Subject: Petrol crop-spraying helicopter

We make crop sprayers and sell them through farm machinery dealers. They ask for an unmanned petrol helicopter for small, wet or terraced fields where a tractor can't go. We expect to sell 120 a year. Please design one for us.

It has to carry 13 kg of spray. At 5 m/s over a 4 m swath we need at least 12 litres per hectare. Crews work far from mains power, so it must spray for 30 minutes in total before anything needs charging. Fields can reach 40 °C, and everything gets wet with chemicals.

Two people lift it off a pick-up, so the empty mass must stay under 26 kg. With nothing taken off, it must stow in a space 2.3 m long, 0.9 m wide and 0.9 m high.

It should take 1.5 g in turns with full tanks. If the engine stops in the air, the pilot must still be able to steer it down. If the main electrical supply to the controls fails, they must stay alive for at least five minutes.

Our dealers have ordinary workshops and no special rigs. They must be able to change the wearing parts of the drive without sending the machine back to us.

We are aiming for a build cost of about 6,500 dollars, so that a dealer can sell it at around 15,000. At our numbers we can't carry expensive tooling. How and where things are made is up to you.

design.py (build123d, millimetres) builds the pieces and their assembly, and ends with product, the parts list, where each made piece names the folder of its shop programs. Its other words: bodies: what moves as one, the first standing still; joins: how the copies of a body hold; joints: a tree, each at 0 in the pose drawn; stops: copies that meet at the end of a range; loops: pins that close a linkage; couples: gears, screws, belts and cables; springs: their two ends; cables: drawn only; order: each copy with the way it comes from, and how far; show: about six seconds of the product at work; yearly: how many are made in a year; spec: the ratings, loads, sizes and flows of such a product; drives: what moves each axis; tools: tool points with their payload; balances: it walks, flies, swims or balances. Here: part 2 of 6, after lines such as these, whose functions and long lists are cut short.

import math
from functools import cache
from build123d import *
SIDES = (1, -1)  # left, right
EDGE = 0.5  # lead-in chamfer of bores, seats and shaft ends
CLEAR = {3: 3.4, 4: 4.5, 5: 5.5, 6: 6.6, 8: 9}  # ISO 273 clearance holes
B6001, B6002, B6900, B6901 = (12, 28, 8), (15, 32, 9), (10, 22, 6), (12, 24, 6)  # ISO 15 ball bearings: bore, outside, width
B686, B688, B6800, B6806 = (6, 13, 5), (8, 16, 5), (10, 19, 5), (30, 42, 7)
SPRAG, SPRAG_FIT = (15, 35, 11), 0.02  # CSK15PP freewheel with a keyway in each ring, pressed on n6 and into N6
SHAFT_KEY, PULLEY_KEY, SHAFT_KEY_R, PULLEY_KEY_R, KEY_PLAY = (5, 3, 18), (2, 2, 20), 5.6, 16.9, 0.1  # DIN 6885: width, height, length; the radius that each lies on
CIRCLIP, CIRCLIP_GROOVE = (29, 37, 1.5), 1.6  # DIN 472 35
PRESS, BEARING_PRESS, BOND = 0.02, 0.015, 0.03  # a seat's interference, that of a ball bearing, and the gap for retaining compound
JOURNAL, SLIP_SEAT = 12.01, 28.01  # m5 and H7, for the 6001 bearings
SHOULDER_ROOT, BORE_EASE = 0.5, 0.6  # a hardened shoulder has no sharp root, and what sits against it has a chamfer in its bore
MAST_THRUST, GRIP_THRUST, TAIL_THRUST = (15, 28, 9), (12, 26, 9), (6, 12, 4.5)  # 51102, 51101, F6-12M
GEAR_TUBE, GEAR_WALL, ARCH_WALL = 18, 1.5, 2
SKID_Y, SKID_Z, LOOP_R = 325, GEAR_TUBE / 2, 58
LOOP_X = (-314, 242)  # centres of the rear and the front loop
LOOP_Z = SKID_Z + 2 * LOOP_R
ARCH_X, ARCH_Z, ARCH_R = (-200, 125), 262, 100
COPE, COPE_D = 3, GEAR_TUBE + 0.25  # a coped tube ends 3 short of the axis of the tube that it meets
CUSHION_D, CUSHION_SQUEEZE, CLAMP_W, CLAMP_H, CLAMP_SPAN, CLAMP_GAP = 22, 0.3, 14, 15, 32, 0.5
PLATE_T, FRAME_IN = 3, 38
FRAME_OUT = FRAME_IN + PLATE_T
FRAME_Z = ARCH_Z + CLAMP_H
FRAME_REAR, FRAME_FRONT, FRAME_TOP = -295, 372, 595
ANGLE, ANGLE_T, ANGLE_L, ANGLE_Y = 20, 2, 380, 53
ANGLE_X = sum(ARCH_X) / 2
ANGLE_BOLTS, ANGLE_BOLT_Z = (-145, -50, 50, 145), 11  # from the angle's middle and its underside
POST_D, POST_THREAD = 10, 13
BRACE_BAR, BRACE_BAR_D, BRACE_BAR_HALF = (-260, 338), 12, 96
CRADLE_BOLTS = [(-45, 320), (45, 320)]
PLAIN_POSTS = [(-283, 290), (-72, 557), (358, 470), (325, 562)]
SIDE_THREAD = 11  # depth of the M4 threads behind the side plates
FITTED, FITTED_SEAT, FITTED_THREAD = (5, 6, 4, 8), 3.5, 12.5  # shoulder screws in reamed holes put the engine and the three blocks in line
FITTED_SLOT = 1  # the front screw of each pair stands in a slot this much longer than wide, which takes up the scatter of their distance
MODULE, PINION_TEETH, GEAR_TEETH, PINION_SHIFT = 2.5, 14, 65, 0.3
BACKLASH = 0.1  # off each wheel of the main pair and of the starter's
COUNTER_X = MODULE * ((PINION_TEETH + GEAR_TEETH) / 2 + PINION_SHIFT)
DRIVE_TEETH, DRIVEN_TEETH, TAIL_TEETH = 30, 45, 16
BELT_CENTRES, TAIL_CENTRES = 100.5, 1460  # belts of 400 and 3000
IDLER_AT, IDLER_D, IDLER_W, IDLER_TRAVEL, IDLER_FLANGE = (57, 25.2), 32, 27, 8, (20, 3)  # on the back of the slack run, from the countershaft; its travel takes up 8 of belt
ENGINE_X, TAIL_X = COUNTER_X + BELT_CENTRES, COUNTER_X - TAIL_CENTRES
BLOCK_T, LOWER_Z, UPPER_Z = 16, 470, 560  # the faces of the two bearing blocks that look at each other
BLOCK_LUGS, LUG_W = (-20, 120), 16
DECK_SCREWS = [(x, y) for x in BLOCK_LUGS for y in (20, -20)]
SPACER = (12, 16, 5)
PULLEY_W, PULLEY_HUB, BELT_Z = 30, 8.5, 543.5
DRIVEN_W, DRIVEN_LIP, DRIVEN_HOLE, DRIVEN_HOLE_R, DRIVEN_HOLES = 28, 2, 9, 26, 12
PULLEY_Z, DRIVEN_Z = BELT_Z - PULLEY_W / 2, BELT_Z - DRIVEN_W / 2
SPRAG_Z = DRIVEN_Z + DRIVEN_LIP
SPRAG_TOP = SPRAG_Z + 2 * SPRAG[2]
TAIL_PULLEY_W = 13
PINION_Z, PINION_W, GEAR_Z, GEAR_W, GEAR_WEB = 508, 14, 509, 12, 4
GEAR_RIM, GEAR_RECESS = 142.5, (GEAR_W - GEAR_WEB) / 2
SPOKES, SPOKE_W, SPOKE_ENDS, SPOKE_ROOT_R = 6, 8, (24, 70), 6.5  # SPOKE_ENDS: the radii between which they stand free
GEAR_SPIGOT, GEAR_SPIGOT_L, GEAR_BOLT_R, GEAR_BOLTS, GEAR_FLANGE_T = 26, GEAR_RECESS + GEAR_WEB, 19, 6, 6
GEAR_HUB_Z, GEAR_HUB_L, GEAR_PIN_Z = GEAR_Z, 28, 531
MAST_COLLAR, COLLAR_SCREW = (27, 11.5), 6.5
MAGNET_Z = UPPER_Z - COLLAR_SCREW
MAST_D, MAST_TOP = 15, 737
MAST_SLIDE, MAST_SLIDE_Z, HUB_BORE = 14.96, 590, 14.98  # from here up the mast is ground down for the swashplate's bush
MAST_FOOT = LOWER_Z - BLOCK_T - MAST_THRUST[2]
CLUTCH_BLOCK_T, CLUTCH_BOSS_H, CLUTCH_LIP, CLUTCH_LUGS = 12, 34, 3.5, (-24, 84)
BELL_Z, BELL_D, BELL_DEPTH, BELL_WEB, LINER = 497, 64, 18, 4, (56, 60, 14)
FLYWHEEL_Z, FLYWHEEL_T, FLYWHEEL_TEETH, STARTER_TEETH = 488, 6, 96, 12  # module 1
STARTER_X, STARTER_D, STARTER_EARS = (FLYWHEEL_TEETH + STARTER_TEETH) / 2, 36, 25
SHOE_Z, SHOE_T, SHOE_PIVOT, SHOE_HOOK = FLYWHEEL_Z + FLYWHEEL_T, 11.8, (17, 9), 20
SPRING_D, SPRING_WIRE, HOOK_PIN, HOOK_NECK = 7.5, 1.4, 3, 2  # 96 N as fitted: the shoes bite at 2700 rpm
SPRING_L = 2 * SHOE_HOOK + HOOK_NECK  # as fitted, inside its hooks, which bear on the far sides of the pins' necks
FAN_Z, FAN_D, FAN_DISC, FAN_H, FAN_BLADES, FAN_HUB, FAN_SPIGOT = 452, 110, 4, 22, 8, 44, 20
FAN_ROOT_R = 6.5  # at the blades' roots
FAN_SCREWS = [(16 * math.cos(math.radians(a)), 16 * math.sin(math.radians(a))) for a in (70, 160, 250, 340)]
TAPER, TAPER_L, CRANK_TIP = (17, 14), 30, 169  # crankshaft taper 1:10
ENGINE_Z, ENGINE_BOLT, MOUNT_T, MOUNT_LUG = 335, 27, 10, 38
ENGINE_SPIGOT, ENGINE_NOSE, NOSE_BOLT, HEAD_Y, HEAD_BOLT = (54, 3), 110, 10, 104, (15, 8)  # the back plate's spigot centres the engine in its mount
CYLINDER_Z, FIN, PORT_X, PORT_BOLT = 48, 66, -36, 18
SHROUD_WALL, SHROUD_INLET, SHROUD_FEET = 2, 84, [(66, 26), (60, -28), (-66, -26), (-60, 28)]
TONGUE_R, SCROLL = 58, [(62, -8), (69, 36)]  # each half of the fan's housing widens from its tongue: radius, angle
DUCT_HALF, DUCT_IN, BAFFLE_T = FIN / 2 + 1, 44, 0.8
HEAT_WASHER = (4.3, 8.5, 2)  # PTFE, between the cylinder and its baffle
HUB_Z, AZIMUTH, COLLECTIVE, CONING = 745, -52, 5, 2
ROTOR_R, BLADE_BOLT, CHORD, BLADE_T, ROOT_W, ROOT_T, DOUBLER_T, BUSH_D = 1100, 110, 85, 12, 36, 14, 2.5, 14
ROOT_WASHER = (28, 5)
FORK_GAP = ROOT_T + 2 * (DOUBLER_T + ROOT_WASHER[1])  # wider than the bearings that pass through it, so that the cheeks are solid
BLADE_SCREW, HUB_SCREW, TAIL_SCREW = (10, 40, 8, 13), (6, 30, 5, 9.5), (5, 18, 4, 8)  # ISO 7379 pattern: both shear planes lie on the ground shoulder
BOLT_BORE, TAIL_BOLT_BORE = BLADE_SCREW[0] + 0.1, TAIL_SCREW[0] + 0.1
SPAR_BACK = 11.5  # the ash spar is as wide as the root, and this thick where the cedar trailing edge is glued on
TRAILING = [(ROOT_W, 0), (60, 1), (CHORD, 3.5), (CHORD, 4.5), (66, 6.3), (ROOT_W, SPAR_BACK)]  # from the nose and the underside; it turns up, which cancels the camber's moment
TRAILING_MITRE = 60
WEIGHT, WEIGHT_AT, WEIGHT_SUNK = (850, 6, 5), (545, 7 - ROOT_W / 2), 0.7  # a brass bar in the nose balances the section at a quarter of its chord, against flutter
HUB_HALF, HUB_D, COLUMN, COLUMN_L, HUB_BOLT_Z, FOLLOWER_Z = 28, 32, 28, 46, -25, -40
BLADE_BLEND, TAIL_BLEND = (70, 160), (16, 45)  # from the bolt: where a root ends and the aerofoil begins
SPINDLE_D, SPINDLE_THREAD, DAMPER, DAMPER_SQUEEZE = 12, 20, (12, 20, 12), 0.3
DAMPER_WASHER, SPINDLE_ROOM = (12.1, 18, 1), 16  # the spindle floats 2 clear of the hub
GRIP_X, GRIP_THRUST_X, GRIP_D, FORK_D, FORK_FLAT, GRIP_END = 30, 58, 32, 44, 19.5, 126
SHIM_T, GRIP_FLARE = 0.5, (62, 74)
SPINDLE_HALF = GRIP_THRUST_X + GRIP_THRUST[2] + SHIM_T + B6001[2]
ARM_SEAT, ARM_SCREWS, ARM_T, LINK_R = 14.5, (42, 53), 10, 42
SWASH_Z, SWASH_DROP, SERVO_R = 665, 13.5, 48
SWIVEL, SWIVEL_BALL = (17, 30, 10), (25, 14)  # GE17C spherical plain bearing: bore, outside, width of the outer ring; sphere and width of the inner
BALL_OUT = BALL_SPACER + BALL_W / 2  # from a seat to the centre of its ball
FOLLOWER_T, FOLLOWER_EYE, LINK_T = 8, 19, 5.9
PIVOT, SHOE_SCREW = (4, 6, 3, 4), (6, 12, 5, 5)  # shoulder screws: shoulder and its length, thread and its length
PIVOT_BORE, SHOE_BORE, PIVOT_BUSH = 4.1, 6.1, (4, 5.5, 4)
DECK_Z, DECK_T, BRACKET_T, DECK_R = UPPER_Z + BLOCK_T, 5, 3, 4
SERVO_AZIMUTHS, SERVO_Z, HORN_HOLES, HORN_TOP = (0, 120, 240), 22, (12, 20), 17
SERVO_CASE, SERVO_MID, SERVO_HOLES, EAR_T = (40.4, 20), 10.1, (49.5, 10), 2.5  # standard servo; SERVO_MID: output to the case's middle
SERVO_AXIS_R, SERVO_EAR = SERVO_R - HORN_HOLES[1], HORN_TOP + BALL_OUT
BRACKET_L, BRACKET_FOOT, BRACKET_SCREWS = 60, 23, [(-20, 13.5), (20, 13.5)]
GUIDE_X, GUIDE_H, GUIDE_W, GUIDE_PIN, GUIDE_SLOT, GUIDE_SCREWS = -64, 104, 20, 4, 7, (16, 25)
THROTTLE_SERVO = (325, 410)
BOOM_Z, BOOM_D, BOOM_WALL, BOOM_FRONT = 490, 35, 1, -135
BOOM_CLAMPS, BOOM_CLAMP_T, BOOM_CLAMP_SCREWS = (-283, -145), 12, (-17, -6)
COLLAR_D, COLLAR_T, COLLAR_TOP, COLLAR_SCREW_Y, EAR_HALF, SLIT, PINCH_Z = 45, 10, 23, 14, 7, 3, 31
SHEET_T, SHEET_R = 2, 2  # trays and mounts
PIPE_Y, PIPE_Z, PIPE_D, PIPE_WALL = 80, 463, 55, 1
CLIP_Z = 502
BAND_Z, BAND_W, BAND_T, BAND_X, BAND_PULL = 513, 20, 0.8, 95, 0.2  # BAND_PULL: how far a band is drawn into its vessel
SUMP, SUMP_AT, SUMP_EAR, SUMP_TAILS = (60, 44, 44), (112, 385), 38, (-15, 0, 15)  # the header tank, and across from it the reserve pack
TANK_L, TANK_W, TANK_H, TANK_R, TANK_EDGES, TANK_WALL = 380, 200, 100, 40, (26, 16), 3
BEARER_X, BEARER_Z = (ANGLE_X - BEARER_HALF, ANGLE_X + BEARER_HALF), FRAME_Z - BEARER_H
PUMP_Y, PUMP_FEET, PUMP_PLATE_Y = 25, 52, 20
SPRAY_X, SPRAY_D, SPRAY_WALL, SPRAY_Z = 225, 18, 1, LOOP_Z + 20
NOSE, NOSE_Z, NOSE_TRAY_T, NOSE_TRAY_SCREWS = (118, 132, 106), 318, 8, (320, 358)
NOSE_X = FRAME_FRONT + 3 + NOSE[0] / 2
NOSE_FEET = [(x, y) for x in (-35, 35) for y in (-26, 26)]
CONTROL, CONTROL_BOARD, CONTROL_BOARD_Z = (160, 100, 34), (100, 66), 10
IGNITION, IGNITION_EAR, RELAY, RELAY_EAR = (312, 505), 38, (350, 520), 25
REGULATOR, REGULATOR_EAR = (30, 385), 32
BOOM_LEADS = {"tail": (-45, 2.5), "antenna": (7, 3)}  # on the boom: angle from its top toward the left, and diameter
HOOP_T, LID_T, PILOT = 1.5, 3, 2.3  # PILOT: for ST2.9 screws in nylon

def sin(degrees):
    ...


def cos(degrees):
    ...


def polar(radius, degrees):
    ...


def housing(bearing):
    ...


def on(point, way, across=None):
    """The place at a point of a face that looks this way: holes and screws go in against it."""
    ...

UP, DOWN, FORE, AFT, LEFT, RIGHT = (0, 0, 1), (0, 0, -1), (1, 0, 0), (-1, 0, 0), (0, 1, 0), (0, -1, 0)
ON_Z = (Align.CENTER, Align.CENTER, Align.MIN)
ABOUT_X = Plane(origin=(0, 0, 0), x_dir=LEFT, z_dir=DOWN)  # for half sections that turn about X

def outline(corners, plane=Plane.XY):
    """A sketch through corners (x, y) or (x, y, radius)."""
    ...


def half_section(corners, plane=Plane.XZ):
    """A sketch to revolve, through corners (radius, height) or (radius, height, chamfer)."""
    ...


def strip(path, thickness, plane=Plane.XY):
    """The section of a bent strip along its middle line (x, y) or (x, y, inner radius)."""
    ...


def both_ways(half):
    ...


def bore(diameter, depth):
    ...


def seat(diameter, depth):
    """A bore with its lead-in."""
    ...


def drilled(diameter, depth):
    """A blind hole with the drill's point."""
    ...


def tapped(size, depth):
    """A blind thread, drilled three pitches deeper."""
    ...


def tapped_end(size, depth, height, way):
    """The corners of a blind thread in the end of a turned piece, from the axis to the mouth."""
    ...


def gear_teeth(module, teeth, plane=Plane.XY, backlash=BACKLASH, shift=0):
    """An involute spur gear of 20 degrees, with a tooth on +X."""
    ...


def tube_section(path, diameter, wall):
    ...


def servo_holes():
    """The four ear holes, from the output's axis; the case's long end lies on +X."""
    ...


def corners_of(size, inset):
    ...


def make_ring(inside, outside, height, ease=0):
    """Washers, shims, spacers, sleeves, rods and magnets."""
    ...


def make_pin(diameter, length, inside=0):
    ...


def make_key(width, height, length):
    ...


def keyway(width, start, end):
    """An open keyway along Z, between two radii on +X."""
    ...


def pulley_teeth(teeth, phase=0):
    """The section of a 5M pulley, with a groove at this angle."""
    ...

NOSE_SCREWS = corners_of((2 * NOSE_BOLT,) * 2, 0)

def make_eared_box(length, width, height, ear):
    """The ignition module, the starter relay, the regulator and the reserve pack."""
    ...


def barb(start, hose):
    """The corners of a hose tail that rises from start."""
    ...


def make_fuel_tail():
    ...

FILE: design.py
def make_header_tank():
    """It traps air: both canisters feed it, and the carburettor draws from a pick-up in its middle."""
    with BuildPart() as tank:
        add(make_eared_box(*SUMP, SUMP_EAR))
        with Locations((0, 0, SUMP[2] / 2)):
            Box(*[size - 4 for size in SUMP], mode=Mode.SUBTRACT)
        with Locations(*[on((-SUMP[0] / 2, y, SUMP[2] / 2), AFT) for y in SUMP_TAILS]):
            add(make_fuel_tail())
            bore(2, 3)
    return tank.part


def make_breather():
    with BuildPart() as vent:
        revolve(half_section([(3, -TANK_WALL), (4.9, -TANK_WALL, EDGE), (4.9, 0), (10, 0), (10, 2), (7, 2), (7, 8), (9, 8), (9, 12, 1.5), (0, 12), (0, 8), (3, 8)]), Axis.Z)
        with Locations((0, 0, 5)):
            Cylinder(2, 16, rotation=(0, 90, 0), mode=Mode.SUBTRACT)
    return vent.part


def make_strainer():
    """A flat sump that is spin-welded under the tank's floor, with its hose tail on +X."""
    with BuildPart() as strainer:
        revolve(half_section([(3, -TANK_WALL), (4.9, -TANK_WALL, 0.5), (4.9, 0), (17, 0, 1), (17, 16, 3), (0, 16), (0, 13), (14, 13), (14, 3), (3, 3)]), Axis.Z)
        revolve(half_section([(2, 14), *barb(14, 6)], ABOUT_X.shift_origin((0, 0, 0)).offset(-8)), Axis((0, 0, 8), FORE))
        with Locations(on((20, 0, 8), FORE)):
            bore(4, 10)
    return strainer.part


def make_pump():
    """Diaphragm pump on a rubber foot plate."""
    with BuildPart() as pump:
        with BuildSketch():
            SlotCenterToCenter(2 * PUMP_FEET, 16)
            with Locations((PUMP_FEET, 0), (-PUMP_FEET, 0)):
                Circle(CLEAR[4] / 2, mode=Mode.SUBTRACT)
        extrude(amount=4)
        with Locations(on((-44, 0, 23), FORE)):
            Cylinder(19.5, 56, align=ON_Z)
        with BuildSketch(Plane.YZ.offset(10)):
            with Locations((0, 24)):
                RectangleRounded(42, 42, 7)
        extrude(amount=34)
        with Locations(*[on((44, y, 30), FORE) for y in (12, -12)]):
            Cylinder(3.2, 14, align=ON_Z)
        with Locations(*[on((58, y, 30), FORE) for y in (12, -12)]):
            bore(4, 24)
    return pump.part


@cache
def make_saddle(nozzle):
    """A clamp saddle on the spray tube, along X: with an anti-drip valve and a flat-fan tip, or with a hose tail."""
    with BuildPart() as saddle:
        Cylinder(SPRAY_D / 2 + 2.5, 18, rotation=(0, 90, 0))
        with Locations((0, 0, SPRAY_D / 2 + 2)):
            Box(12, 7, 7, align=ON_Z)
        if nozzle:
            revolve(half_section([(0, 0), (6.5, 0), (6.5, -23), (9, -23), (9, -33, 1), (4, -33), (3, -37), (0, -37)]), Axis.Z)
            with Locations(on((0, 0, -17), FORE)):
                Cylinder(5.5, 15, align=ON_Z)
        else:
            revolve(half_section([(0, 0), (6, 0), (6, -16), *[(r, -z) for r, z in barb(16, 6)], (0, -31)]), Axis.Z)
        bore(4, 34)
        bore(1, 40)
        Cylinder(SPRAY_D / 2, 20, rotation=(0, 90, 0), mode=Mode.SUBTRACT)
    return saddle.part


def make_pipe_clip():
    """Lined P-clip along X, with its tab rising on -Y."""
    outside = PIPE_Y - CONTROL[1] / 2
    with BuildPart() as clip:
        with BuildSketch(Plane.YZ):
            Circle(outside)
            with Locations((-outside, 0)):
                Rectangle(2, CLIP_Z - PIPE_Z + 7, align=(Align.MIN, Align.MIN))
            Circle(PIPE_D / 2, mode=Mode.SUBTRACT)
        extrude(amount=7, both=True)
        with Locations(on((0, 2 - outside, CLIP_Z - PIPE_Z), LEFT)):
            bore(CLEAR[4], 2)
    return clip.part


def make_cable_tie():
    """Round the boom and the two leads on it; its head lies underneath, on +X."""
    with BuildPart() as tie:
        with BuildSketch():
            for out, mode in ((1.2, Mode.ADD), (0, Mode.SUBTRACT)):
                Circle(BOOM_D / 2 + out, mode=mode)
                for angle, d in BOOM_LEADS.values():
                    SlotCenterPoint(polar(BOOM_D / 2 - 1, 180 - angle), polar((BOOM_D + d) / 2, 180 - angle), d + 0.2 + 2 * out, mode=mode)
        extrude(amount=2.5, both=True)
        with Locations((BOOM_D / 2 + 2.5, 0)):
            Box(4, 6, 7)
    return tie.part


@cache
def make_neck(thread, height, mouth):
    """A threaded neck that is spin-welded on a tank; its spigot centres it in the mouth."""
    with BuildPart() as neck:
        inside = mouth / 2 - 2
        revolve(half_section([(inside, -3), (mouth / 2 - 0.1, -3, EDGE), (mouth / 2 - 0.1, 0), (thread / 2 + 3, 0), (thread / 2 + 3, 1.5), (thread / 2, 1.5), (thread / 2, height, EDGE), (inside, height)]), Axis.Z)
    return neck.part


@cache
def make_screw_cap(neck, outside, height, depth):
    """A vented closure; it stands on the neck's rim at z = 0."""
    with BuildPart() as cap:
        revolve(half_section([(0.5, 0), (neck / 2, 0), (neck / 2, -depth, EDGE), (outside / 2, -depth), (outside / 2, height - depth, 2), (0.5, height - depth)]), Axis.Z)
        with Locations((0, 0, 1.5 - depth)):
            with PolarLocations(outside / 2 + 0.6, 16):
                Cylinder(1.4, height, align=ON_Z, mode=Mode.SUBTRACT)
    return cap.part


# ---------------------------------------------------------------- landing gear

def make_skid():
    """About its own middle plane; both ends are coped to the arches."""
    with BuildPart() as skid:
        with BuildLine(Plane.XZ) as path:
            Line((ARCH_X[0] - COPE, LOOP_Z), (LOOP_X[0], LOOP_Z))
            ThreePointArc((LOOP_X[0], LOOP_Z), (LOOP_X[0] - LOOP_R, SKID_Z + LOOP_R), (LOOP_X[0], SKID_Z))
            Line((LOOP_X[0], SKID_Z), (LOOP_X[1], SKID_Z))
            ThreePointArc((LOOP_X[1], SKID_Z), (LOOP_X[1] + LOOP_R, SKID_Z + LOOP_R), (LOOP_X[1], LOOP_Z))
            Line((LOOP_X[1], LOOP_Z), (ARCH_X[1] + COPE, LOOP_Z))
        sweep(tube_section(path.wire(), GEAR_TUBE, GEAR_WALL), path.wire())
        with Locations(*[(x, 0, LOOP_Z) for x in ARCH_X]):
            Cylinder(COPE_D / 2, 2 * GEAR_TUBE, mode=Mode.SUBTRACT)
    return skid.part


def make_arch():
    with BuildPart() as arch:
        with BuildLine(Plane.YZ) as path:
            FilletPolyline((SKID_Y, SKID_Z + COPE), (SKID_Y, ARCH_Z), (-SKID_Y, ARCH_Z), (-SKID_Y, SKID_Z + COPE), radius=ARCH_R)
        sweep(tube_section(path.wire(), GEAR_TUBE, ARCH_WALL), path.wire())
        with Locations(*[(0, side * SKID_Y, SKID_Z) for side in SIDES]):
            Cylinder(COPE_D / 2, 2 * GEAR_TUBE, rotation=(0, 90, 0), mode=Mode.SUBTRACT)
    return arch.part


def half_clamp(hole):
    """The tube runs along Z. The halves bolt tight on each other, and squeeze the rubber between them by 15 per cent."""
    with BuildPart() as clamp:
        with BuildSketch():
            add(outline([(-21, 0), (21, 0), (21, CLAMP_H, 2), (-21, CLAMP_H, 2)]))
            Circle(CUSHION_D / 2, mode=Mode.SUBTRACT)
        extrude(amount=CLAMP_W / 2, both=True)
        with Locations(*[on((side * CLAMP_SPAN / 2, CLAMP_H, 0), LEFT) for side in SIDES]):
            bore(hole, CLAMP_H)
    return clamp.part


def make_arch_saddle():
    return half_clamp(CLEAR[4])


def make_arch_cap():
    return half_clamp(4)


# ---------------------------------------------------------------- frame

TOP_SCREWS = [*[(x, UPPER_Z + BLOCK_T / 2) for x in BLOCK_LUGS], *[(ENGINE_X + x, UPPER_Z + CLUTCH_BLOCK_T / 2) for x in CLUTCH_LUGS]]  # these two blocks lift out for a change of belts
FITTED_SCREWS = [*[(x, LOWER_Z - BLOCK_T / 2) for x in BLOCK_LUGS], *[(ENGINE_X + side * MOUNT_LUG, ENGINE_Z - MOUNT_T / 2) for side in SIDES]]
FITTED_HOLES, FITTED_SLOTS = zip(*[sorted(screws[k:k + 2]) for screws in (FITTED_SCREWS, TOP_SCREWS) for k in (0, 2)])  # rear and front
FRAME_SCREWS = [
    *[(x, BOOM_Z + z) for x in BOOM_CLAMPS for z in BOOM_CLAMP_SCREWS],
    *[(x, NOSE_Z - NOSE_TRAY_T / 2) for x in NOSE_TRAY_SCREWS],
    *PLAIN_POSTS,
]
BAND_POSTS = [(side * BAND_X, BAND_Z) for side in SIDES]
ANGLE_SCREWS = [(ANGLE_X + x, FRAME_Z + ANGLE_BOLT_Z) for x in ANGLE_BOLTS]
UNIT_SCREWS = [(x, z + side * ear) for (x, z), ear in ((IGNITION, IGNITION_EAR), (RELAY, RELAY_EAR), (SUMP_AT, SUMP_EAR), (REGULATOR, REGULATOR_EAR)) for side in SIDES]
THROTTLE_SCREWS = [(THROTTLE_SERVO[0] + across, THROTTLE_SERVO[1] + up) for up, across in servo_holes()]


def make_side_plate():
    """Drawn in X and height"""
    windows = [
        [(-273, 352, 5), (-273, 420, 12), (-240, 456, 12), (-138, 456, 4)],
        [(-246, 303, 8), (-246, 344, 10), (-104, 456, 5), (-104, 303, 8)],
        [(-84, 338, 10), (-84, 444, 10), (2, 444, 10), (2, 338, 10)],
        [(52, 338, 10), (52, 482, 10), (88, 482, 10), (88, 338, 10)],  # behind the canister
        [(-89.5, 495, 4), (-89.5, 541, 14), (80, 541, 14), (80, 495, 4)],  # the main gear comes out here, with its hub
        [(134, 514, 8), (134, 558, 8), (272, 558, 8), (272, 514, 8)],  # drive belt and idler
        [(138, 343, 8), (138, 500, 12), (262, 500, 12), (262, 343, 8)],  # cylinder and shroud
        [(277, 322, 8), (277, 468, 8), (302, 456, 8), (302, 322, 8)],
        [(-118, 462, 5), (-112, 482, 5), (-70, 482, 5), (-70, 462, 5)],
        [(75, 303, 6), (75, 326, 6), (140, 326, 6), (140, 303, 6)],
    ]
    with BuildPart() as plate:
        with BuildSketch():
            add(outline([(FRAME_REAR, FRAME_Z, 5), (215, FRAME_Z, 60), (FRAME_FRONT, 304, 8), (FRAME_FRONT, FRAME_TOP, 70), (112, FRAME_TOP, 20), (96, DECK_Z, 6), (-88, DECK_Z, 20), (-136, BOOM_Z + 10, 20), (FRAME_REAR, BOOM_Z + 10, 8)]))
            for window in windows:
                add(outline(window), mode=Mode.SUBTRACT)
            with Locations((THROTTLE_SERVO[0], THROTTLE_SERVO[1] + SERVO_MID)):
                Rectangle(SERVO_CASE[1] + 0.5, SERVO_CASE[0] + 0.5, mode=Mode.SUBTRACT)
            with Locations(*FITTED_HOLES):
                Circle(FITTED[0] / 2, mode=Mode.SUBTRACT)
            with Locations(*FITTED_SLOTS):
                SlotCenterToCenter(FITTED_SLOT, FITTED[0], mode=Mode.SUBTRACT)
            with Locations(*FRAME_SCREWS, *CRADLE_BOLTS, *BAND_POSTS, *ANGLE_SCREWS, *UNIT_SCREWS):
                Circle(CLEAR[4] / 2, mode=Mode.SUBTRACT)
            with Locations(BRACE_BAR):
                Circle(BRACE_BAR_D / 2, mode=Mode.SUBTRACT)
            with Locations(*THROTTLE_SCREWS):
                Circle(3 / 2, mode=Mode.SUBTRACT)
            with Locations((0, MAGNET_Z)):
                Circle(8 / 2, mode=Mode.SUBTRACT)  # M8 x 1 for the speed sensor
        extrude(amount=PLATE_T)
    return plate.part


def make_lower_angle():
    with BuildPart() as angle:
        extrude(outline([(0, 0), (ANGLE, 0), (ANGLE, ANGLE_T), (ANGLE_T, ANGLE_T), (ANGLE_T, ANGLE), (0, ANGLE)], Plane.YZ), amount=ANGLE_L / 2, both=True)
        with Locations(*[on((x, ANGLE_T, ANGLE_BOLT_Z), LEFT) for x in ANGLE_BOLTS]):
            bore(CLEAR[4], ANGLE_T)
        with Locations(*[(x - ANGLE_X, ANGLE_Y - FRAME_OUT, ANGLE_T) for x in (*BEARER_X, *[a + side * CLAMP_SPAN / 2 for a in ARCH_X for side in SIDES])]):
            bore(CLEAR[4], ANGLE_T)
    return angle.part


@cache
def make_post(diameter, length, size, depth):
    with BuildPart() as post:
        revolve(half_section([*tapped_end(size, depth, 0, -1), (diameter / 2, 0, EDGE), (diameter / 2, length, EDGE), *tapped_end(size, depth, length, 1)[::-1]]), Axis.Z)
    return post.part


def make_cross_member():
    return make_post(POST_D, 2 * FRAME_IN, 4, POST_THREAD)


def make_brace_bar():
    """It runs through both side plates, and its shoulders lie between them."""
    end = BRACE_BAR_D / 2 - 0.02
    half = [*tapped_end(4, SIDE_THREAD, BRACE_BAR_HALF, 1), (end, BRACE_BAR_HALF, EDGE), (end, FRAME_IN), (8, FRAME_IN)]
    with BuildPart() as bar:
        revolve(half_section(half + [(r, -z, *edge) for r, z, *edge in half[::-1]]), Axis.Z)
    return bar.part


def side_threads(stations, height):
    with Locations(*[on((x, side * FRAME_IN, height), (0, side, 0)) for x in stations for side in SIDES]):
        tapped(4, SIDE_THREAD)


def fitted_threads(stations, height):
    """Each thread lies behind a reamed seat for its screw's shoulder."""
    with Locations(*[on((x, side * FRAME_IN, height), (0, side, 0)) for x in stations for side in SIDES]):
        tapped(FITTED[2], FITTED_THREAD)
        drilled(FITTED[0], FITTED_SEAT)


def symmetric(half):
    """A plan that is the same on both sides of X."""
    return outline(half + [(x, -y, r) for x, y, r in half[::-1]])


def make_bearing_block():
    """It carries the mast and the countershaft."""
    with BuildPart() as block:
        rear, front, lug = *BLOCK_LUGS, LUG_W / 2
        extrude(symmetric([(rear - lug, FRAME_IN, 2), (rear + lug, FRAME_IN, 2), (rear + lug, 21, 7), (front - lug, 21, 7), (front - lug, FRAME_IN, 2), (front + lug, FRAME_IN, 2)]), amount=-BLOCK_T)
        with BuildSketch():
            with Locations((COUNTER_X / 2 + 1, 0)):
                RectangleRounded(56, 28, 7)
        extrude(amount=-BLOCK_T, mode=Mode.SUBTRACT)
        for x, diameter, depth in ((0, housing(B6002), B6002[2]), (COUNTER_X, SLIP_SEAT, B6001[2])):  # the block lifts off the countershaft's bearing by hand
            with Locations((x, 0)):
                seat(diameter, depth)
                bore(22, BLOCK_T)
        with Locations(*DECK_SCREWS):
            bore(4, BLOCK_T)
        fitted_threads(BLOCK_LUGS, -BLOCK_T / 2)
    return block.part


def make_clutch_block():
    """A tongue on the left carries the belt's idler in a slot."""
    rear, front, lug, idler = *CLUTCH_LUGS, LUG_W / 2, IDLER_AT[0] - BELT_CENTRES
    half = [(rear + lug, FRAME_IN, 2), (rear + lug, 21, 7), (26, 21, 12), (50, FRAME_IN, 8), (front + lug, FRAME_IN, 2)]
    tongue = [(rear - lug, -FRAME_IN, 2), (rear - lug, 10, 7), (idler - 10, 10, 4), (idler - 10, FRAME_IN, 4)]
    with BuildPart() as block:
        with BuildSketch():
            add(outline(half + [(x, -y, r) for x, y, r in half[::-1]] + tongue))
            with Locations((idler, IDLER_AT[1])):
                SlotCenterToCenter(IDLER_TRAVEL, CLEAR[6], rotation=90, mode=Mode.SUBTRACT)
        extrude(amount=CLUTCH_BLOCK_T)
        Cylinder(19, CLUTCH_BOSS_H, align=ON_Z)
        with Locations((0, 0, CLUTCH_BOSS_H)):
            seat(housing(B6001), CLUTCH_BOSS_H - CLUTCH_LIP)
        Hole(12)
        with Locations((STARTER_X, 0)):
            Hole(STARTER_D / 2 + 0.1)
        with Locations(*[(STARTER_X, side * STARTER_EARS) for side in SIDES]):
            Hole(4 / 2)
        fitted_threads(CLUTCH_LUGS, CLUTCH_BLOCK_T / 2)
    return block.part


def make_engine_mount():
    with BuildPart() as mount:
        with BuildSketch():
            RectangleRounded(2 * MOUNT_LUG + 14, 2 * FRAME_IN, 3)
            with Locations(*corners_of((2 * ENGINE_BOLT,) * 2, 0)):
                Circle(CLEAR[5] / 2, mode=Mode.SUBTRACT)
        extrude(amount=-MOUNT_T)
        seat(ENGINE_SPIGOT[0], MOUNT_T)
        fitted_threads((MOUNT_LUG, -MOUNT_LUG), -MOUNT_T / 2)
    return mount.part


def make_nose_tray():
    """About the nose box's middle."""
    rear = NOSE_TRAY_SCREWS[0] - NOSE_X - 8
    with BuildPart() as tray:
        with BuildSketch():
            add(outline([(rear, FRAME_IN, 3), (rear, -FRAME_IN, 3), (-55, -FRAME_IN, 20), (44, -32, 8), (44, 32, 8), (-55, FRAME_IN, 20)]))
            for x, length in ((-88, 50), (-6, 84)):
                with Locations((x, 0)):
                    RectangleRounded(length, 40, 8, mode=Mode.SUBTRACT)
            with Locations(*NOSE_FEET):
                Circle(CLEAR[3] / 2, mode=Mode.SUBTRACT)
        extrude(amount=-NOSE_TRAY_T)
        side_threads([x - NOSE_X for x in NOSE_TRAY_SCREWS], -NOSE_TRAY_T / 2)
    return tray.part


def pinch(height, depth):
    """The screw across a slit on +Y: clear on +X, tapped on -X."""
    with Locations(on((EAR_HALF, height, depth), FORE)):
        bore(CLEAR[4], EAR_HALF)
        bore(4, 2 * EAR_HALF)


def slit_ring(body):
    """A body round the boom, with two ears on +Y."""
    with BuildSketch() as ring:
        Circle(COLLAR_D / 2)
        add(body)
        add(outline([(-EAR_HALF, 0), (EAR_HALF, 0), (EAR_HALF, PINCH_Z + 6, 3), (-EAR_HALF, PINCH_Z + 6, 3)]))
        fillet([v for v in ring.vertices() if abs(math.hypot(v.X, v.Y) - COLLAR_D / 2) < 0.01 and abs(v.X) < EAR_HALF + 0.01 and v.Y > 0], 3.5)
        Circle(BOOM_D / 2, mode=Mode.SUBTRACT)
        Rectangle(SLIT, BOOM_D + 10, align=(Align.CENTER, Align.MIN), mode=Mode.SUBTRACT)
    return ring.sketch


def make_boom_clamp():
    half = [(FRAME_IN, -COLLAR_D / 2, 2), (FRAME_IN, 0, 2), (COLLAR_D / 2 + 4, 0, 6), (*polar(COLLAR_D / 2, 32), 0)]
    with BuildPart() as clamp:
        extrude(slit_ring(outline([(side * x, y, r) for side in SIDES for x, y, r in half[::side]])), amount=BOOM_CLAMP_T / 2, both=True)
        pinch(PINCH_Z, 0)
        with Locations(*[on((side * FRAME_IN, z, 0), (side, 0, 0)) for z in BOOM_CLAMP_SCREWS for side in SIDES]):
            tapped(4, SIDE_THREAD)
    return clamp.part


# ---------------------------------------------------------------- fan, clutch and gearing

def make_fan():
    top = FLYWHEEL_Z - FAN_Z
    with BuildPart() as fan:
        revolve(half_section([((TAPER[0] - PRESS) / 2, 0), (FAN_D / 2, 0, EDGE), (FAN_D / 2, FAN_DISC), (FAN_HUB / 2, FAN_DISC), (FAN_HUB / 2, top, EDGE), (FAN_SPIGOT / 2 - 0.01, top), (FAN_SPIGOT / 2 - 0.01, top + FLYWHEEL_T, EDGE), (5.25, top + FLYWHEEL_T), (5.25, TAPER_L), ((TAPER[1] - PRESS) / 2, TAPER_L)]), Axis.Z)
        with BuildSketch(Plane.XY.offset(FAN_DISC)) as blades:
            Circle(FAN_HUB / 2)
            with PolarLocations(FAN_D / 4, FAN_BLADES):
                Rectangle(FAN_D / 2 + 2, 3)
            fillet([v for v in blades.vertices() if abs(math.hypot(v.X, v.Y) - FAN_HUB / 2) < 0.01 and min(abs(abs(v.X * sin(a) - v.Y * cos(a)) - 1.5) for a in range(0, 180, 45)) < 0.01], FAN_ROOT_R)
            Circle(FAN_D / 2, mode=Mode.INTERSECT)
            Circle(FAN_HUB / 2 - 2, mode=Mode.SUBTRACT)
        extrude(amount=FAN_H - FAN_DISC)
        with Locations(*[(x, y, top) for x, y in FAN_SCREWS]):
            tapped(4, 10)
    return fan.part


def make_flywheel():
    with BuildPart() as wheel:
        extrude(gear_teeth(1, FLYWHEEL_TEETH), amount=FLYWHEEL_T)
        with Locations((0, 0, FLYWHEEL_T)):
            seat(FAN_SPIGOT, FLYWHEEL_T)
            with PolarLocations(36, 8):
                bore(14, FLYWHEEL_T)
            with Locations(*FAN_SCREWS):
                CounterSinkHole(CLEAR[4] / 2, 4.6, FLYWHEEL_T, 90)
            with Locations(*[(side * SHOE_PIVOT[0], side * SHOE_PIVOT[1]) for side in SIDES]):
                bore(SHOE_SCREW[2], FLYWHEEL_T)
    return wheel.part


def make_clutch_shoe():
    pad, back, inside = LINER[0] / 2, LINER[0] / 2 - 1.5, 12
    heel, toe = math.degrees(math.asin(2 / back)), math.degrees(math.asin(2 / inside))
    with BuildPart() as shoe:
        with BuildSketch():
            with BuildLine():
                ThreePointArc(polar(back, heel), polar(back, 25), polar(back, 48))
                Line(polar(back, 48), polar(pad, 60))
                ThreePointArc(polar(pad, 60), polar(pad, 90), polar(pad, 135))
                Line(polar(pad, 135), polar(back, 147))
                ThreePointArc(polar(back, 147), polar(back, 160), polar(back, 180 - heel))
                Line(polar(back, 180 - heel), polar(inside, 180 - toe))
                ThreePointArc(polar(inside, 180 - toe), (0, inside), polar(inside, toe))
                Line(polar(inside, toe), polar(back, heel))
            make_face()
        extrude(amount=SHOE_T)
        with Locations((*SHOE_PIVOT, SHOE_T)):
            seat(SHOE_BORE, SHOE_T)
        with Locations((0, SHOE_HOOK)):
            Hole(HOOK_PIN / 2)
    return shoe.part


def make_clutch_spring():
    return make_ring(SPRING_D - 2 * SPRING_WIRE, SPRING_D, SPRING_L)


def make_clutch_bell():
    web, shoulder, top = BELL_DEPTH + BELL_WEB, PULLEY_Z - PULLEY_HUB - BELL_Z, UPPER_Z + CLUTCH_BOSS_H - BELL_Z - 0.2
    with BuildPart() as bell:
        revolve(half_section([(0, BELL_DEPTH), (LINER[1] / 2, BELL_DEPTH), (LINER[1] / 2, 0, EDGE), (BELL_D / 2, 0, EDGE), (BELL_D / 2, web, 1.5), (10, web), (10, shoulder), (JOURNAL / 2, shoulder), (JOURNAL / 2, top, EDGE), *tapped_end(6, 12, top, 1)[::-1]]), Axis.Z)
        with Locations((0, 0, shoulder + PULLEY_HUB / 2)):
            Cylinder(4 / 2, 20, rotation=(0, 90, 0), mode=Mode.SUBTRACT)
    return bell.part


def make_clutch_liner():
    with BuildPart() as liner:
        revolve(half_section([(LINER[0] / 2, 0, EDGE), (LINER[1] / 2 - 0.03, 0), (LINER[1] / 2 - 0.03, LINER[2], EDGE), (LINER[0] / 2, LINER[2])]), Axis.Z)
    return liner.part


SHROUD_Z, SHROUD_ROOF, DUCT_OUT = ENGINE_NOSE + SHEET_T, FAN_Z + FAN_H + 4 - ENGINE_Z, HEAD_Y + HEAT_WASHER[2]  # from the engine's foot
FLOOR_PATH = both_ways([(DUCT_IN - SHEET_T / 2, CYLINDER_Z + FIN / 2 + 1), (DUCT_IN - SHEET_T / 2, ENGINE_NOSE + SHEET_T / 2, SHEET_R)])
BAFFLE_PATH = both_ways([(DUCT_HALF + BAFFLE_T / 2, DUCT_IN - SHEET_T), (DUCT_HALF + BAFFLE_T / 2, DUCT_OUT + BAFFLE_T / 2, 1)])


def scroll(out):
    """The plan of the fan's housing, this far outside its inner face: two scrolls, each ending over a cylinder."""
    side, end = DUCT_HALF + out, DUCT_OUT + out
    tongue, (middle, mouth) = (side, -math.sqrt((TONGUE_R + out) ** 2 - side**2)), [polar(radius + out, angle) for radius, angle in SCROLL]
    with BuildSketch() as plan:
        with BuildLine():
            for turn in SIDES:
                ThreePointArc(*[Vector(point) * turn for point in (tongue, middle, mouth)])
                Polyline(*[Vector(point) * turn for point in (mouth, (side, PIPE_Y + out / 4), (side, end), (-side, end), -Vector(tongue))])
        make_face()
    return plan.sketch


def make_shroud():
    """The fan's housing, about the crankshaft. It stands on its floor, clear above the fins and the exhaust."""
    with BuildPart() as shroud:
        extrude(Pos(0, 0, SHROUD_Z) * scroll(SHROUD_WALL), amount=SHROUD_ROOF - SHROUD_Z)
        with BuildSketch(Plane.XY.offset(SHROUD_Z)):
            for x, y in SHROUD_FEET:
                SlotCenterPoint((x - 5 * math.copysign(1, x), y), (x, y), 8)
        extrude(amount=10)
        extrude(Pos(0, 0, SHROUD_Z + SHROUD_WALL) * scroll(0), amount=SHROUD_ROOF - SHROUD_Z - 2 * SHROUD_WALL, mode=Mode.SUBTRACT)
        with BuildSketch(Plane.XY.offset(SHROUD_Z)):
            Circle(FAN_D / 2 + 1)  # the fan passes here
            Rectangle(2 * DUCT_HALF, 2 * DUCT_OUT)
        extrude(amount=SHROUD_WALL, mode=Mode.SUBTRACT)
        with Locations((0, 0, SHROUD_ROOF)):
            bore(SHROUD_INLET, SHROUD_WALL)
        with Locations(*SHROUD_FEET):
            Hole(PILOT / 2)
    return shroud.part

def make_shroud_floor():
    """It shuts the housing under the fan; its ends are the inner walls of the two ducts."""
    with BuildPart() as floor:
        extrude(strip(FLOOR_PATH, SHEET_T, Plane.YZ), amount=DUCT_HALF - 0.5, both=True)
        with BuildSketch(Plane.XY.offset(ENGINE_NOSE)):
            RectangleRounded(2 * SHROUD_FEET[0][0] + 10, 2 * FRAME_IN - 2, 8)
        extrude(amount=SHEET_T)
        for places, hole in (([(0, 0)], TAPER[0] + 2), (NOSE_SCREWS, CLEAR[4]), (SHROUD_FEET, CLEAR[3])):
            with Locations(*[(x, y, SHROUD_Z) for x, y in places]):
                bore(hole, SHEET_T)
    return floor.part


def make_baffle(side):
    """It leads the air down through a cylinder's fins, and drops over the plug and the exhaust port."""
    foot = CYLINDER_Z - 24
    with BuildPart() as baffle:
        extrude(strip([(x, side * y, *bend) for x, y, *bend in BAFFLE_PATH], BAFFLE_T, Plane.XY.offset(foot)), amount=SHROUD_Z - 0.5 - foot)
        with BuildSketch(Plane.YZ):
            with Locations((side * PIPE_Y, foot)):
                RectangleRounded(30, 98, 1)
        extrude(amount=-FIN, mode=Mode.SUBTRACT)
        with BuildSketch(Plane.XZ):
            SlotCenterPoint((0, foot), (0, CYLINDER_Z), 17)
            with Locations(*[(x, CYLINDER_Z + HEAD_BOLT[1]) for x in (HEAD_BOLT[0], -HEAD_BOLT[0])]):
                Circle(CLEAR[4] / 2)
        extrude(amount=2 * DUCT_OUT, both=True, mode=Mode.SUBTRACT)
    return baffle.part


def make_left_baffle():
    return make_baffle(1)


def make_right_baffle():
    return make_baffle(-1)


def make_driven_pulley():
    """The freewheels lie between its lip and a circlip."""
    with BuildPart() as pulley:
        extrude(pulley_teeth(DRIVEN_TEETH), amount=DRIVEN_W)
        with Locations((0, 0, DRIVEN_W)):
            seat(SPRAG[1] - SPRAG_FIT, DRIVEN_W - DRIVEN_LIP)
            bore(SPRAG[1] - 4, DRIVEN_W)
            with PolarLocations(DRIVEN_HOLE_R, DRIVEN_HOLES, start_angle=180 / DRIVEN_HOLES):
                bore(DRIVEN_HOLE, DRIVEN_W)
        with Locations((0, 0, SPRAG_TOP - DRIVEN_Z + CIRCLIP_GROOVE)):
            bore(CIRCLIP[1], CIRCLIP_GROOVE)
        keyway(PULLEY_KEY[0], 0, PULLEY_KEY_R + PULLEY_KEY[1] + KEY_PLAY)
    return pulley.part


IDLER_THREADS = (10, 13)  # foot, flange
IDLER_PROUD = 0.3  # the washer seats on the axle, so that its screw puts no load on the balls
IDLER_SEAT = 9.99  # g6: the inner rings stand still under the belt's pull, and slide on by hand


def make_idler_axle():
    """A screw through the slot draws its flange up against the clutch block."""
    seat_r, top = IDLER_SEAT / 2, IDLER_W + IDLER_FLANGE[1]
    with BuildPart() as axle:
        revolve(half_section([*tapped_end(6, IDLER_THREADS[0], -IDLER_PROUD, -1), (seat_r, -IDLER_PROUD, EDGE), (seat_r, IDLER_W), (6.5, IDLER_W), (6.5, IDLER_W + 1), (IDLER_FLANGE[0] / 2, IDLER_W + 1), (IDLER_FLANGE[0] / 2, top), *tapped_end(6, IDLER_THREADS[1], top, 1)[::-1]]), Axis.Z)
        Hole(5 / 2)
    return axle.part


def make_idler_roller():
    half = [(9.5, IDLER_W / 2 - B6900[2]), (housing(B6900) / 2, IDLER_W / 2 - B6900[2]), (housing(B6900) / 2, IDLER_W / 2, EDGE), (IDLER_D / 2, IDLER_W / 2, EDGE)]
    with BuildPart() as roller:
        revolve(half_section(half + [(r, -z, *edge) for r, z, *edge in half[::-1]]), Axis.Z)
    return roller.part


COUNTER_FOOT = LOWER_Z - B6001[2]


def countershaft_section(journal):
    seat_r, crown = journal + (SPRAG[0] + SPRAG_FIT - JOURNAL) / 2, PINION_Z + PINION_W
    steps = [(journal, COUNTER_FOOT, EDGE), (journal, BOOM_Z + TAIL_PULLEY_W / 2, SHOULDER_ROOT), (8, BOOM_Z + TAIL_PULLEY_W / 2), (8, PINION_Z - 1), (9, PINION_Z), (11, crown), (10, crown + 1), (10, SPRAG_Z), (seat_r, SPRAG_Z, SHOULDER_ROOT), (seat_r, SPRAG_TOP - SHOULDER_ROOT, EDGE), (journal, SPRAG_TOP - SHOULDER_ROOT, SHOULDER_ROOT), (journal, UPPER_Z + B6001[2], EDGE)]
    return half_section([(0, 0), *[(r, z - COUNTER_FOOT, *edge) for r, z, *edge in steps], (0, UPPER_Z + B6001[2] - COUNTER_FOOT)])


def make_countershaft():
    with BuildPart() as shaft:
        revolve(countershaft_section(JOURNAL / 2), Axis.Z)
        extrude(gear_teeth(MODULE, PINION_TEETH, Plane.XY.offset(PINION_Z - COUNTER_FOOT), BACKLASH, PINION_SHIFT), amount=PINION_W)
        with Locations(on((SHAFT_KEY_R, 0, SPRAG_Z + SPRAG[2] - COUNTER_FOOT), FORE, UP)):
            add(make_key(*SHAFT_KEY), mode=Mode.SUBTRACT)
        with Locations((0, 0, LOWER_Z + SPACER[2] + PULLEY_HUB / 2 - COUNTER_FOOT)):
            Cylinder(3 / 2, 20, rotation=(0, 90, 0), mode=Mode.SUBTRACT)
    return shaft.part


def main_gear_section(eye, outside):
    rim, top = GEAR_RIM / 2, GEAR_RECESS + GEAR_WEB
    return half_section([(eye, GEAR_RECESS), (rim, GEAR_RECESS, SHOULDER_ROOT), (rim, 0, EDGE), (outside, 0), (outside, GEAR_W), (rim, GEAR_W, EDGE), (rim, top, SHOULDER_ROOT), (eye, top, EDGE)])


def make_main_gear():
    """Nitrided; its teeth are left unpainted, and run in a tacky MoS2 open-gear grease."""
    with BuildPart() as gear:
        with BuildSketch():
            add(gear_teeth(MODULE, GEAR_TEETH))
            Circle(GEAR_RIM / 2 + 1, mode=Mode.SUBTRACT)
        extrude(amount=GEAR_W)
        revolve(main_gear_section(GEAR_SPIGOT / 2, GEAR_RIM / 2 + 2), Axis.Z)
        with BuildSketch() as windows:
            Circle(SPOKE_ENDS[1])
            Circle(SPOKE_ENDS[0], mode=Mode.SUBTRACT)
            with PolarLocations(GEAR_RIM / 4, SPOKES):
                Rectangle(GEAR_RIM / 2, SPOKE_W, mode=Mode.SUBTRACT)
            fillet(windows.vertices(), SPOKE_ROOT_R)
        extrude(amount=GEAR_W, mode=Mode.SUBTRACT)
        with Locations((0, 0, GEAR_RECESS + GEAR_WEB)):
            seat(GEAR_SPIGOT, GEAR_WEB)
            with PolarLocations(GEAR_BOLT_R, GEAR_BOLTS):
                bore(CLEAR[4], GEAR_WEB)
    return gear.part


def make_gear_hub():
    flange, top, spigot = GEAR_SPIGOT_L + GEAR_FLANGE_T, GEAR_HUB_L, GEAR_SPIGOT / 2 - 0.02
    with BuildPart() as hub:
        revolve(half_section([(MAST_D / 2, 0, EDGE), (spigot, 0, EDGE), (spigot, GEAR_SPIGOT_L), (24.5, GEAR_SPIGOT_L), (24.5, flange, EDGE), (GEAR_SPIGOT / 2, flange), (GEAR_SPIGOT / 2, top, EDGE), (MAST_D / 2, top, EDGE)]), Axis.Z)
        with Locations((0, 0, flange)):
            with PolarLocations(GEAR_BOLT_R, GEAR_BOLTS):
                bore(4, GEAR_FLANGE_T)
        with Locations((0, 0, GEAR_PIN_Z - GEAR_HUB_Z)):
            Cylinder(5 / 2, 30, rotation=(90, 0, 0), mode=Mode.SUBTRACT)
    return hub.part


def make_mast():
    """The blades lie along X and bend it in that plane; the cross holes run along Y, on the neutral axis."""
    length, step = MAST_TOP - MAST_FOOT, MAST_SLIDE_Z - MAST_FOOT
    with BuildPart() as mast:
        revolve(half_section([*tapped_end(8, 16, 0, -1), (MAST_D / 2, 0, EDGE), (MAST_D / 2, step), (MAST_SLIDE / 2, step), (MAST_SLIDE / 2, length, 1), (0, length)]), Axis.Z)
        for z, hole in ((GEAR_PIN_Z, 5), (HUB_Z + HUB_BOLT_Z, HUB_SCREW[0])):
            with Locations((0, 0, z - MAST_FOOT)):
                Cylinder(hole / 2, 20, rotation=(90, 0, 0), mode=Mode.SUBTRACT)
    return mast.part


def make_mast_collar():
    """One lies against each mast bearing; the upper one carries the speed sensor's magnet."""
    outside, high = MAST_COLLAR[0] / 2, MAST_COLLAR[1]
    with BuildPart() as collar:
        revolve(half_section([(MAST_D / 2, 0, EDGE), (10, 0), (10, 1.5), (outside, 1.5, EDGE), (outside, high, EDGE), (MAST_D / 2, high, EDGE)]), Axis.Z)
        with Locations(on((-outside, 0, COLLAR_SCREW), AFT)):
            bore(5, 8)
        with Locations(on((outside, 0, COLLAR_SCREW), FORE)):
            drilled(4.1, 2.2)
    return collar.part


# ---------------------------------------------------------------- rotor head

def make_hub():
    """The spindle runs along X."""
    with BuildPart() as hub:
        Box(COLUMN, HUB_D, HUB_D)
        Cylinder(HUB_D / 2 - 1, 2 * HUB_HALF, rotation=(0, 90, 0))
        with BuildSketch():
            RectangleRounded(COLUMN, COLUMN, 7)
        extrude(amount=-COLUMN_L)
        with Locations(*[on((side * HUB_HALF, 0, 0), (side, 0, 0)) for side in SIDES]):
            seat(DAMPER[1], DAMPER[2])
            bore(SPINDLE_ROOM, HUB_HALF)
        with Locations(on((0, 0, -COLUMN_L), DOWN)):
            seat(HUB_BORE, COLUMN_L - 2)
        with Locations((0, 0, HUB_BOLT_Z)):
            Cylinder(HUB_SCREW[0] / 2, COLUMN, rotation=(90, 0, 0), mode=Mode.SUBTRACT)
        with Locations((0, 0, FOLLOWER_Z)):
            Cylinder(3 / 2, COLUMN, rotation=(90, 0, 0), mode=Mode.SUBTRACT)
    return hub.part


def make_spindle():
    return make_post(SPINDLE_D, 2 * SPINDLE_HALF, 8, SPINDLE_THREAD)


def make_damper():
    """Moulded in 90 Shore A, and squeezed by the spindle, the hub and its washer."""
    return make_ring(DAMPER[0] - DAMPER_SQUEEZE, DAMPER[1] + DAMPER_SQUEEZE, DAMPER[2] + DAMPER_SQUEEZE)


CONE = Pos(BLADE_BOLT, 0, 0) * Rot(0, -CONING, 0)  # the fork's middle plane


def fork_cuts(place, gap, back, flat, land, radius):
    """The slot for a blade's root and the lands for its bolt, seen along Y."""
    plane = Plane(place * Location(Plane.XZ))
    extrude(outline([(-back, gap / 2, radius), (back, gap / 2), (back, -gap / 2), (-back, -gap / 2, radius)], plane), amount=back, both=True, mode=Mode.SUBTRACT)
    for side in SIDES:
        extrude(outline([(-land, side * flat, 2 * radius), (back, side * flat), (back, side * 2 * flat), (-land - flat, side * 2 * flat)], plane), amount=back, both=True, mode=Mode.SUBTRACT)


def make_grip_blank():
    body, fork, race, outer, thrust = GRIP_D / 2, FORK_D / 2, housing(B6901) / 2, housing(B6001) / 2, GRIP_THRUST[1] / 2 + 0.1
    step = SPINDLE_HALF - B6001[2]
    with BuildPart() as grip:
        revolve(half_section([(race, GRIP_X, EDGE), (body, GRIP_X, 1), (body, GRIP_FLARE[0]), (fork, GRIP_FLARE[1]), (fork, GRIP_END - 8), (fork - 3.5, GRIP_END), (outer + 0.25, GRIP_END), (outer + 0.25, SPINDLE_HALF + 1),
                              (outer, SPINDLE_HALF), (outer, step - SHIM_T), (thrust, step - SHIM_T), (thrust, GRIP_THRUST_X), (8.5, GRIP_THRUST_X), (8.5, GRIP_X + B6901[2]), (race, GRIP_X + B6901[2])], ABOUT_X), Axis.X)
    return grip.part


def make_grip():
    with BuildPart() as grip:
        add(make_grip_blank())
        fork_cuts(CONE, FORK_GAP, 26, FORK_FLAT, 14, 4.5)
        with Locations((GRIP_X - 1, -ARM_SEAT, 0)):
            Box(32, 5, GRIP_D, align=(Align.MIN, Align.MAX, Align.CENTER), mode=Mode.SUBTRACT)
        with Locations(*[on((x, -ARM_SEAT, 0), RIGHT) for x in ARM_SCREWS]):
            bore(4, 8)
        with Locations(CONE):
            Cylinder(BOLT_BORE / 2, 2 * FORK_D, mode=Mode.SUBTRACT)
    return grip.part


def make_pitch_arm():
    back = -ARM_SEAT - 8
    with BuildPart() as arm:
        extrude(outline([(BALL_OUT, 4.5 - LINK_R, 1), (BALL_OUT, -4.5 - LINK_R, 1), (20, -4.5 - LINK_R, 6), (34, back, 3.5), (59, back, 3), (59, -ARM_SEAT), (30, -ARM_SEAT), (14, 4.5 - LINK_R, 4)]), amount=ARM_T / 2, both=True)
        with Locations(*[on((x, back, 0), RIGHT) for x in ARM_SCREWS]):
            bore(CLEAR[4], 8)
        with Locations(on((BALL_OUT, -LINK_R, 0), AFT)):
            tapped(3, 7.5)
    return arm.part


def blade(length, chord, thick, width, back, root_w, root_t, root_l, blend, hole):
    """A flat-bottomed blade along X from its bolt, with the leading edge on -Y; it ends at this width, and is there as thick as back."""
    nose, floor = -root_w / 2, -root_t / 2

    def section(x, wide, high, crest, chin, tail):
        lip = floor + 0.27 * thick
        curves = [  # chin, underside, trailing edge, back, brow
            [(0, lip), (0, floor + 0.06 * thick), (0.4 * chin, floor), (chin, floor)],
            [(chin, floor), (wide, floor)],
            [(wide, floor), (wide, floor + tail)],
            [(wide, floor + tail), (0.57 * wide + 0.43 * crest, floor + 0.45 * tail + 0.55 * high), (0.3 * wide + 0.7 * crest, floor + high), (crest, floor + high)],
            [(crest, floor + high), (0.4 * crest, floor + high), (0, floor + 0.68 * high), (0, lip)],
        ]
        return Face(Wire([(Edge.make_bezier if len(curve) > 2 else Edge.make_line)(*[(x, nose + y, z) for y, z in curve]) for curve in curves]))

    root, wing = (root_w, root_t, 0.09 * root_w, 0.09 * root_w, root_t), (width, thick, 0.3 * chord, 0.16 * chord, back)
    sections = [section(nose - 1, *root), section(root_l, *root), section(blend, *wing), section(length, *wing)]
    with BuildPart() as part:
        loft(sections, ruled=True)
        with BuildSketch():
            Rectangle(root_w, 2 * root_w, align=(Align.MAX, Align.CENTER))
            Circle(root_w / 2 + 0.2, mode=Mode.SUBTRACT)
        extrude(amount=root_t, both=True, mode=Mode.SUBTRACT)
        Hole(hole / 2)
    return part.part


def make_spar():
    return blade(ROTOR_R - BLADE_BOLT, CHORD, BLADE_T, ROOT_W, SPAR_BACK, ROOT_W, ROOT_T, *BLADE_BLEND, BUSH_D)


def make_main_blade():
    with BuildPart() as part:
        add(make_spar())
        with BuildSketch(Plane.XY.offset(-ROOT_T / 2)):
            with Locations(WEIGHT_AT):
                SlotCenterToCenter(*WEIGHT[:2])
        extrude(amount=WEIGHT[2] + WEIGHT_SUNK, mode=Mode.SUBTRACT)
    return part.part


def make_trailing_edge():
    """From the spar's nose and underside; its inner end is mitred."""
    with BuildPart() as edge:
        extrude(outline(TRAILING, Plane.YZ), amount=ROTOR_R - BLADE_BOLT)
        split(bisect_by=Plane((BLADE_BLEND[0], ROOT_W, 0), z_dir=(*polar(1, -TRAILING_MITRE), 0)))
    return edge.part


def make_blade_weight():
    with BuildPart() as bar:
        Box(*WEIGHT, align=ON_Z)
    return bar.part


def doubler(length, width, hole, thickness):
    with BuildPart() as plate:
        with BuildSketch():
            SlotCenterPoint(((length - width) / 2, 0), (0, 0), width)
            Circle(hole / 2 + 0.05, mode=Mode.SUBTRACT)
        extrude(amount=thickness)
    return plate.part


def make_root_doubler():
    return doubler(86, ROOT_W, BUSH_D, DOUBLER_T)


def make_root_washer():
    """It fills the fork, which grips the blade through it."""
    return make_ring(BUSH_D + 0.1, *ROOT_WASHER)


def make_root_bush():
    return make_pin(BUSH_D - 0.06, FORK_GAP - 0.4, BOLT_BORE)


def star(diameter, arms, width):
    """A ring's plan with arms (angle, reach)."""
    with BuildSketch() as plan:
        Circle(diameter / 2)
        for angle, reach in arms:
            Rectangle(reach, width, rotation=angle, align=(Align.MIN, Align.CENTER))
        fillet([v for v in plan.vertices() if abs(math.hypot(v.X, v.Y) - diameter / 2) < 0.01], 4)
    return plan.sketch


def make_upper_swash_ring():
    half, foot, spigot = SWIVEL[2] / 2, -SWASH_DROP - B6806[2] / 2, B6806[0] / 2 - BOND
    with BuildPart() as ring:
        extrude(star(39, [(90 * k, LINK_R - BALL_OUT) for k in range(4)], 9), amount=half, both=True)
        revolve(half_section([(0, 0), (16.5, 0), (16.5, foot + B6806[2]), (spigot, foot + B6806[2]), (spigot, foot, EDGE), (0, foot)]), Axis.Z)
        with Locations((0, 0, half)):
            seat(SWIVEL[1] + BOND, SWIVEL[2])
            bore(23.5, half - foot)
        with Locations(*[on((*polar(LINK_R - BALL_OUT, 90 * k), 0), (*polar(1, 90 * k), 0)) for k in range(4)]):
            tapped(3, 7.5)
    return ring.part


GUIDE_ARM = 37


def make_lower_swash_ring():
    top = B6806[2] / 2
    with BuildPart() as ring:
        with BuildSketch(Plane.XY.offset(top)):
            add(star(50, [(a, SERVO_R - BALL_OUT) for a in SERVO_AZIMUTHS] + [(180, GUIDE_ARM)], 9))
        extrude(amount=-9)
        with Locations((0, 0, top)):
            seat(B6806[1] + BOND, B6806[2])
            bore(39, 9)
        with Locations(*[on((*polar(SERVO_R - BALL_OUT, a), 0), (*polar(1, a), 0)) for a in SERVO_AZIMUTHS]):
            tapped(3, 7.5)
        with Locations(on((-GUIDE_ARM, 0, 0), AFT)):
            drilled(GUIDE_PIN - PRESS, 12)
    return ring.part


def make_follower_arm():
    inside, elbow = COLUMN / 2 + 0.05, PIVOT[1] / 2
    with BuildPart() as arm:
        extrude(outline([(-5, inside), (-5, inside + LINK_T, 1), (22, inside + LINK_T, 8), (36, elbow + 7, 4), (LINK_R + 5, elbow + 7, 2), (LINK_R + 5, elbow), (34, elbow, 5), (18, inside, 4)]), amount=FOLLOWER_T / 2, both=True)
        with Locations(on((0, inside + LINK_T, 0), LEFT)):
            bore(PIVOT_BUSH[1], LINK_T)
        with Locations(on((LINK_R, elbow, 0), RIGHT)):
            bore(3, 7)
    return arm.part


def make_follower_link():
    """Its pin runs along Z, and it hangs along -Y."""
    with BuildPart() as link:
        with BuildSketch():
            Circle(4.5)
            Rectangle(9, FOLLOWER_EYE, align=(Align.CENTER, Align.MAX))
            Circle(PIVOT_BORE / 2, mode=Mode.SUBTRACT)
        extrude(amount=LINK_T / 2, both=True)
        with Locations(on((0, -FOLLOWER_EYE, 0), RIGHT)):
            tapped(3, 12)
    return link.part


def bracket_place(azimuth):
    """A servo bracket on the deck: X outward along the case, Y toward its foot."""
    return Rot(0, 0, azimuth) * Pos(SERVO_AXIS_R + SERVO_MID, SERVO_EAR, DECK_Z + DECK_T)


BRACKET_HOLES = [tuple((bracket_place(a) * Pos(x, y)).position)[:2] for a in SERVO_AZIMUTHS for x, y in BRACKET_SCREWS]
GUIDE_HOLES = [(GUIDE_X - x, 0) for x in GUIDE_SCREWS]
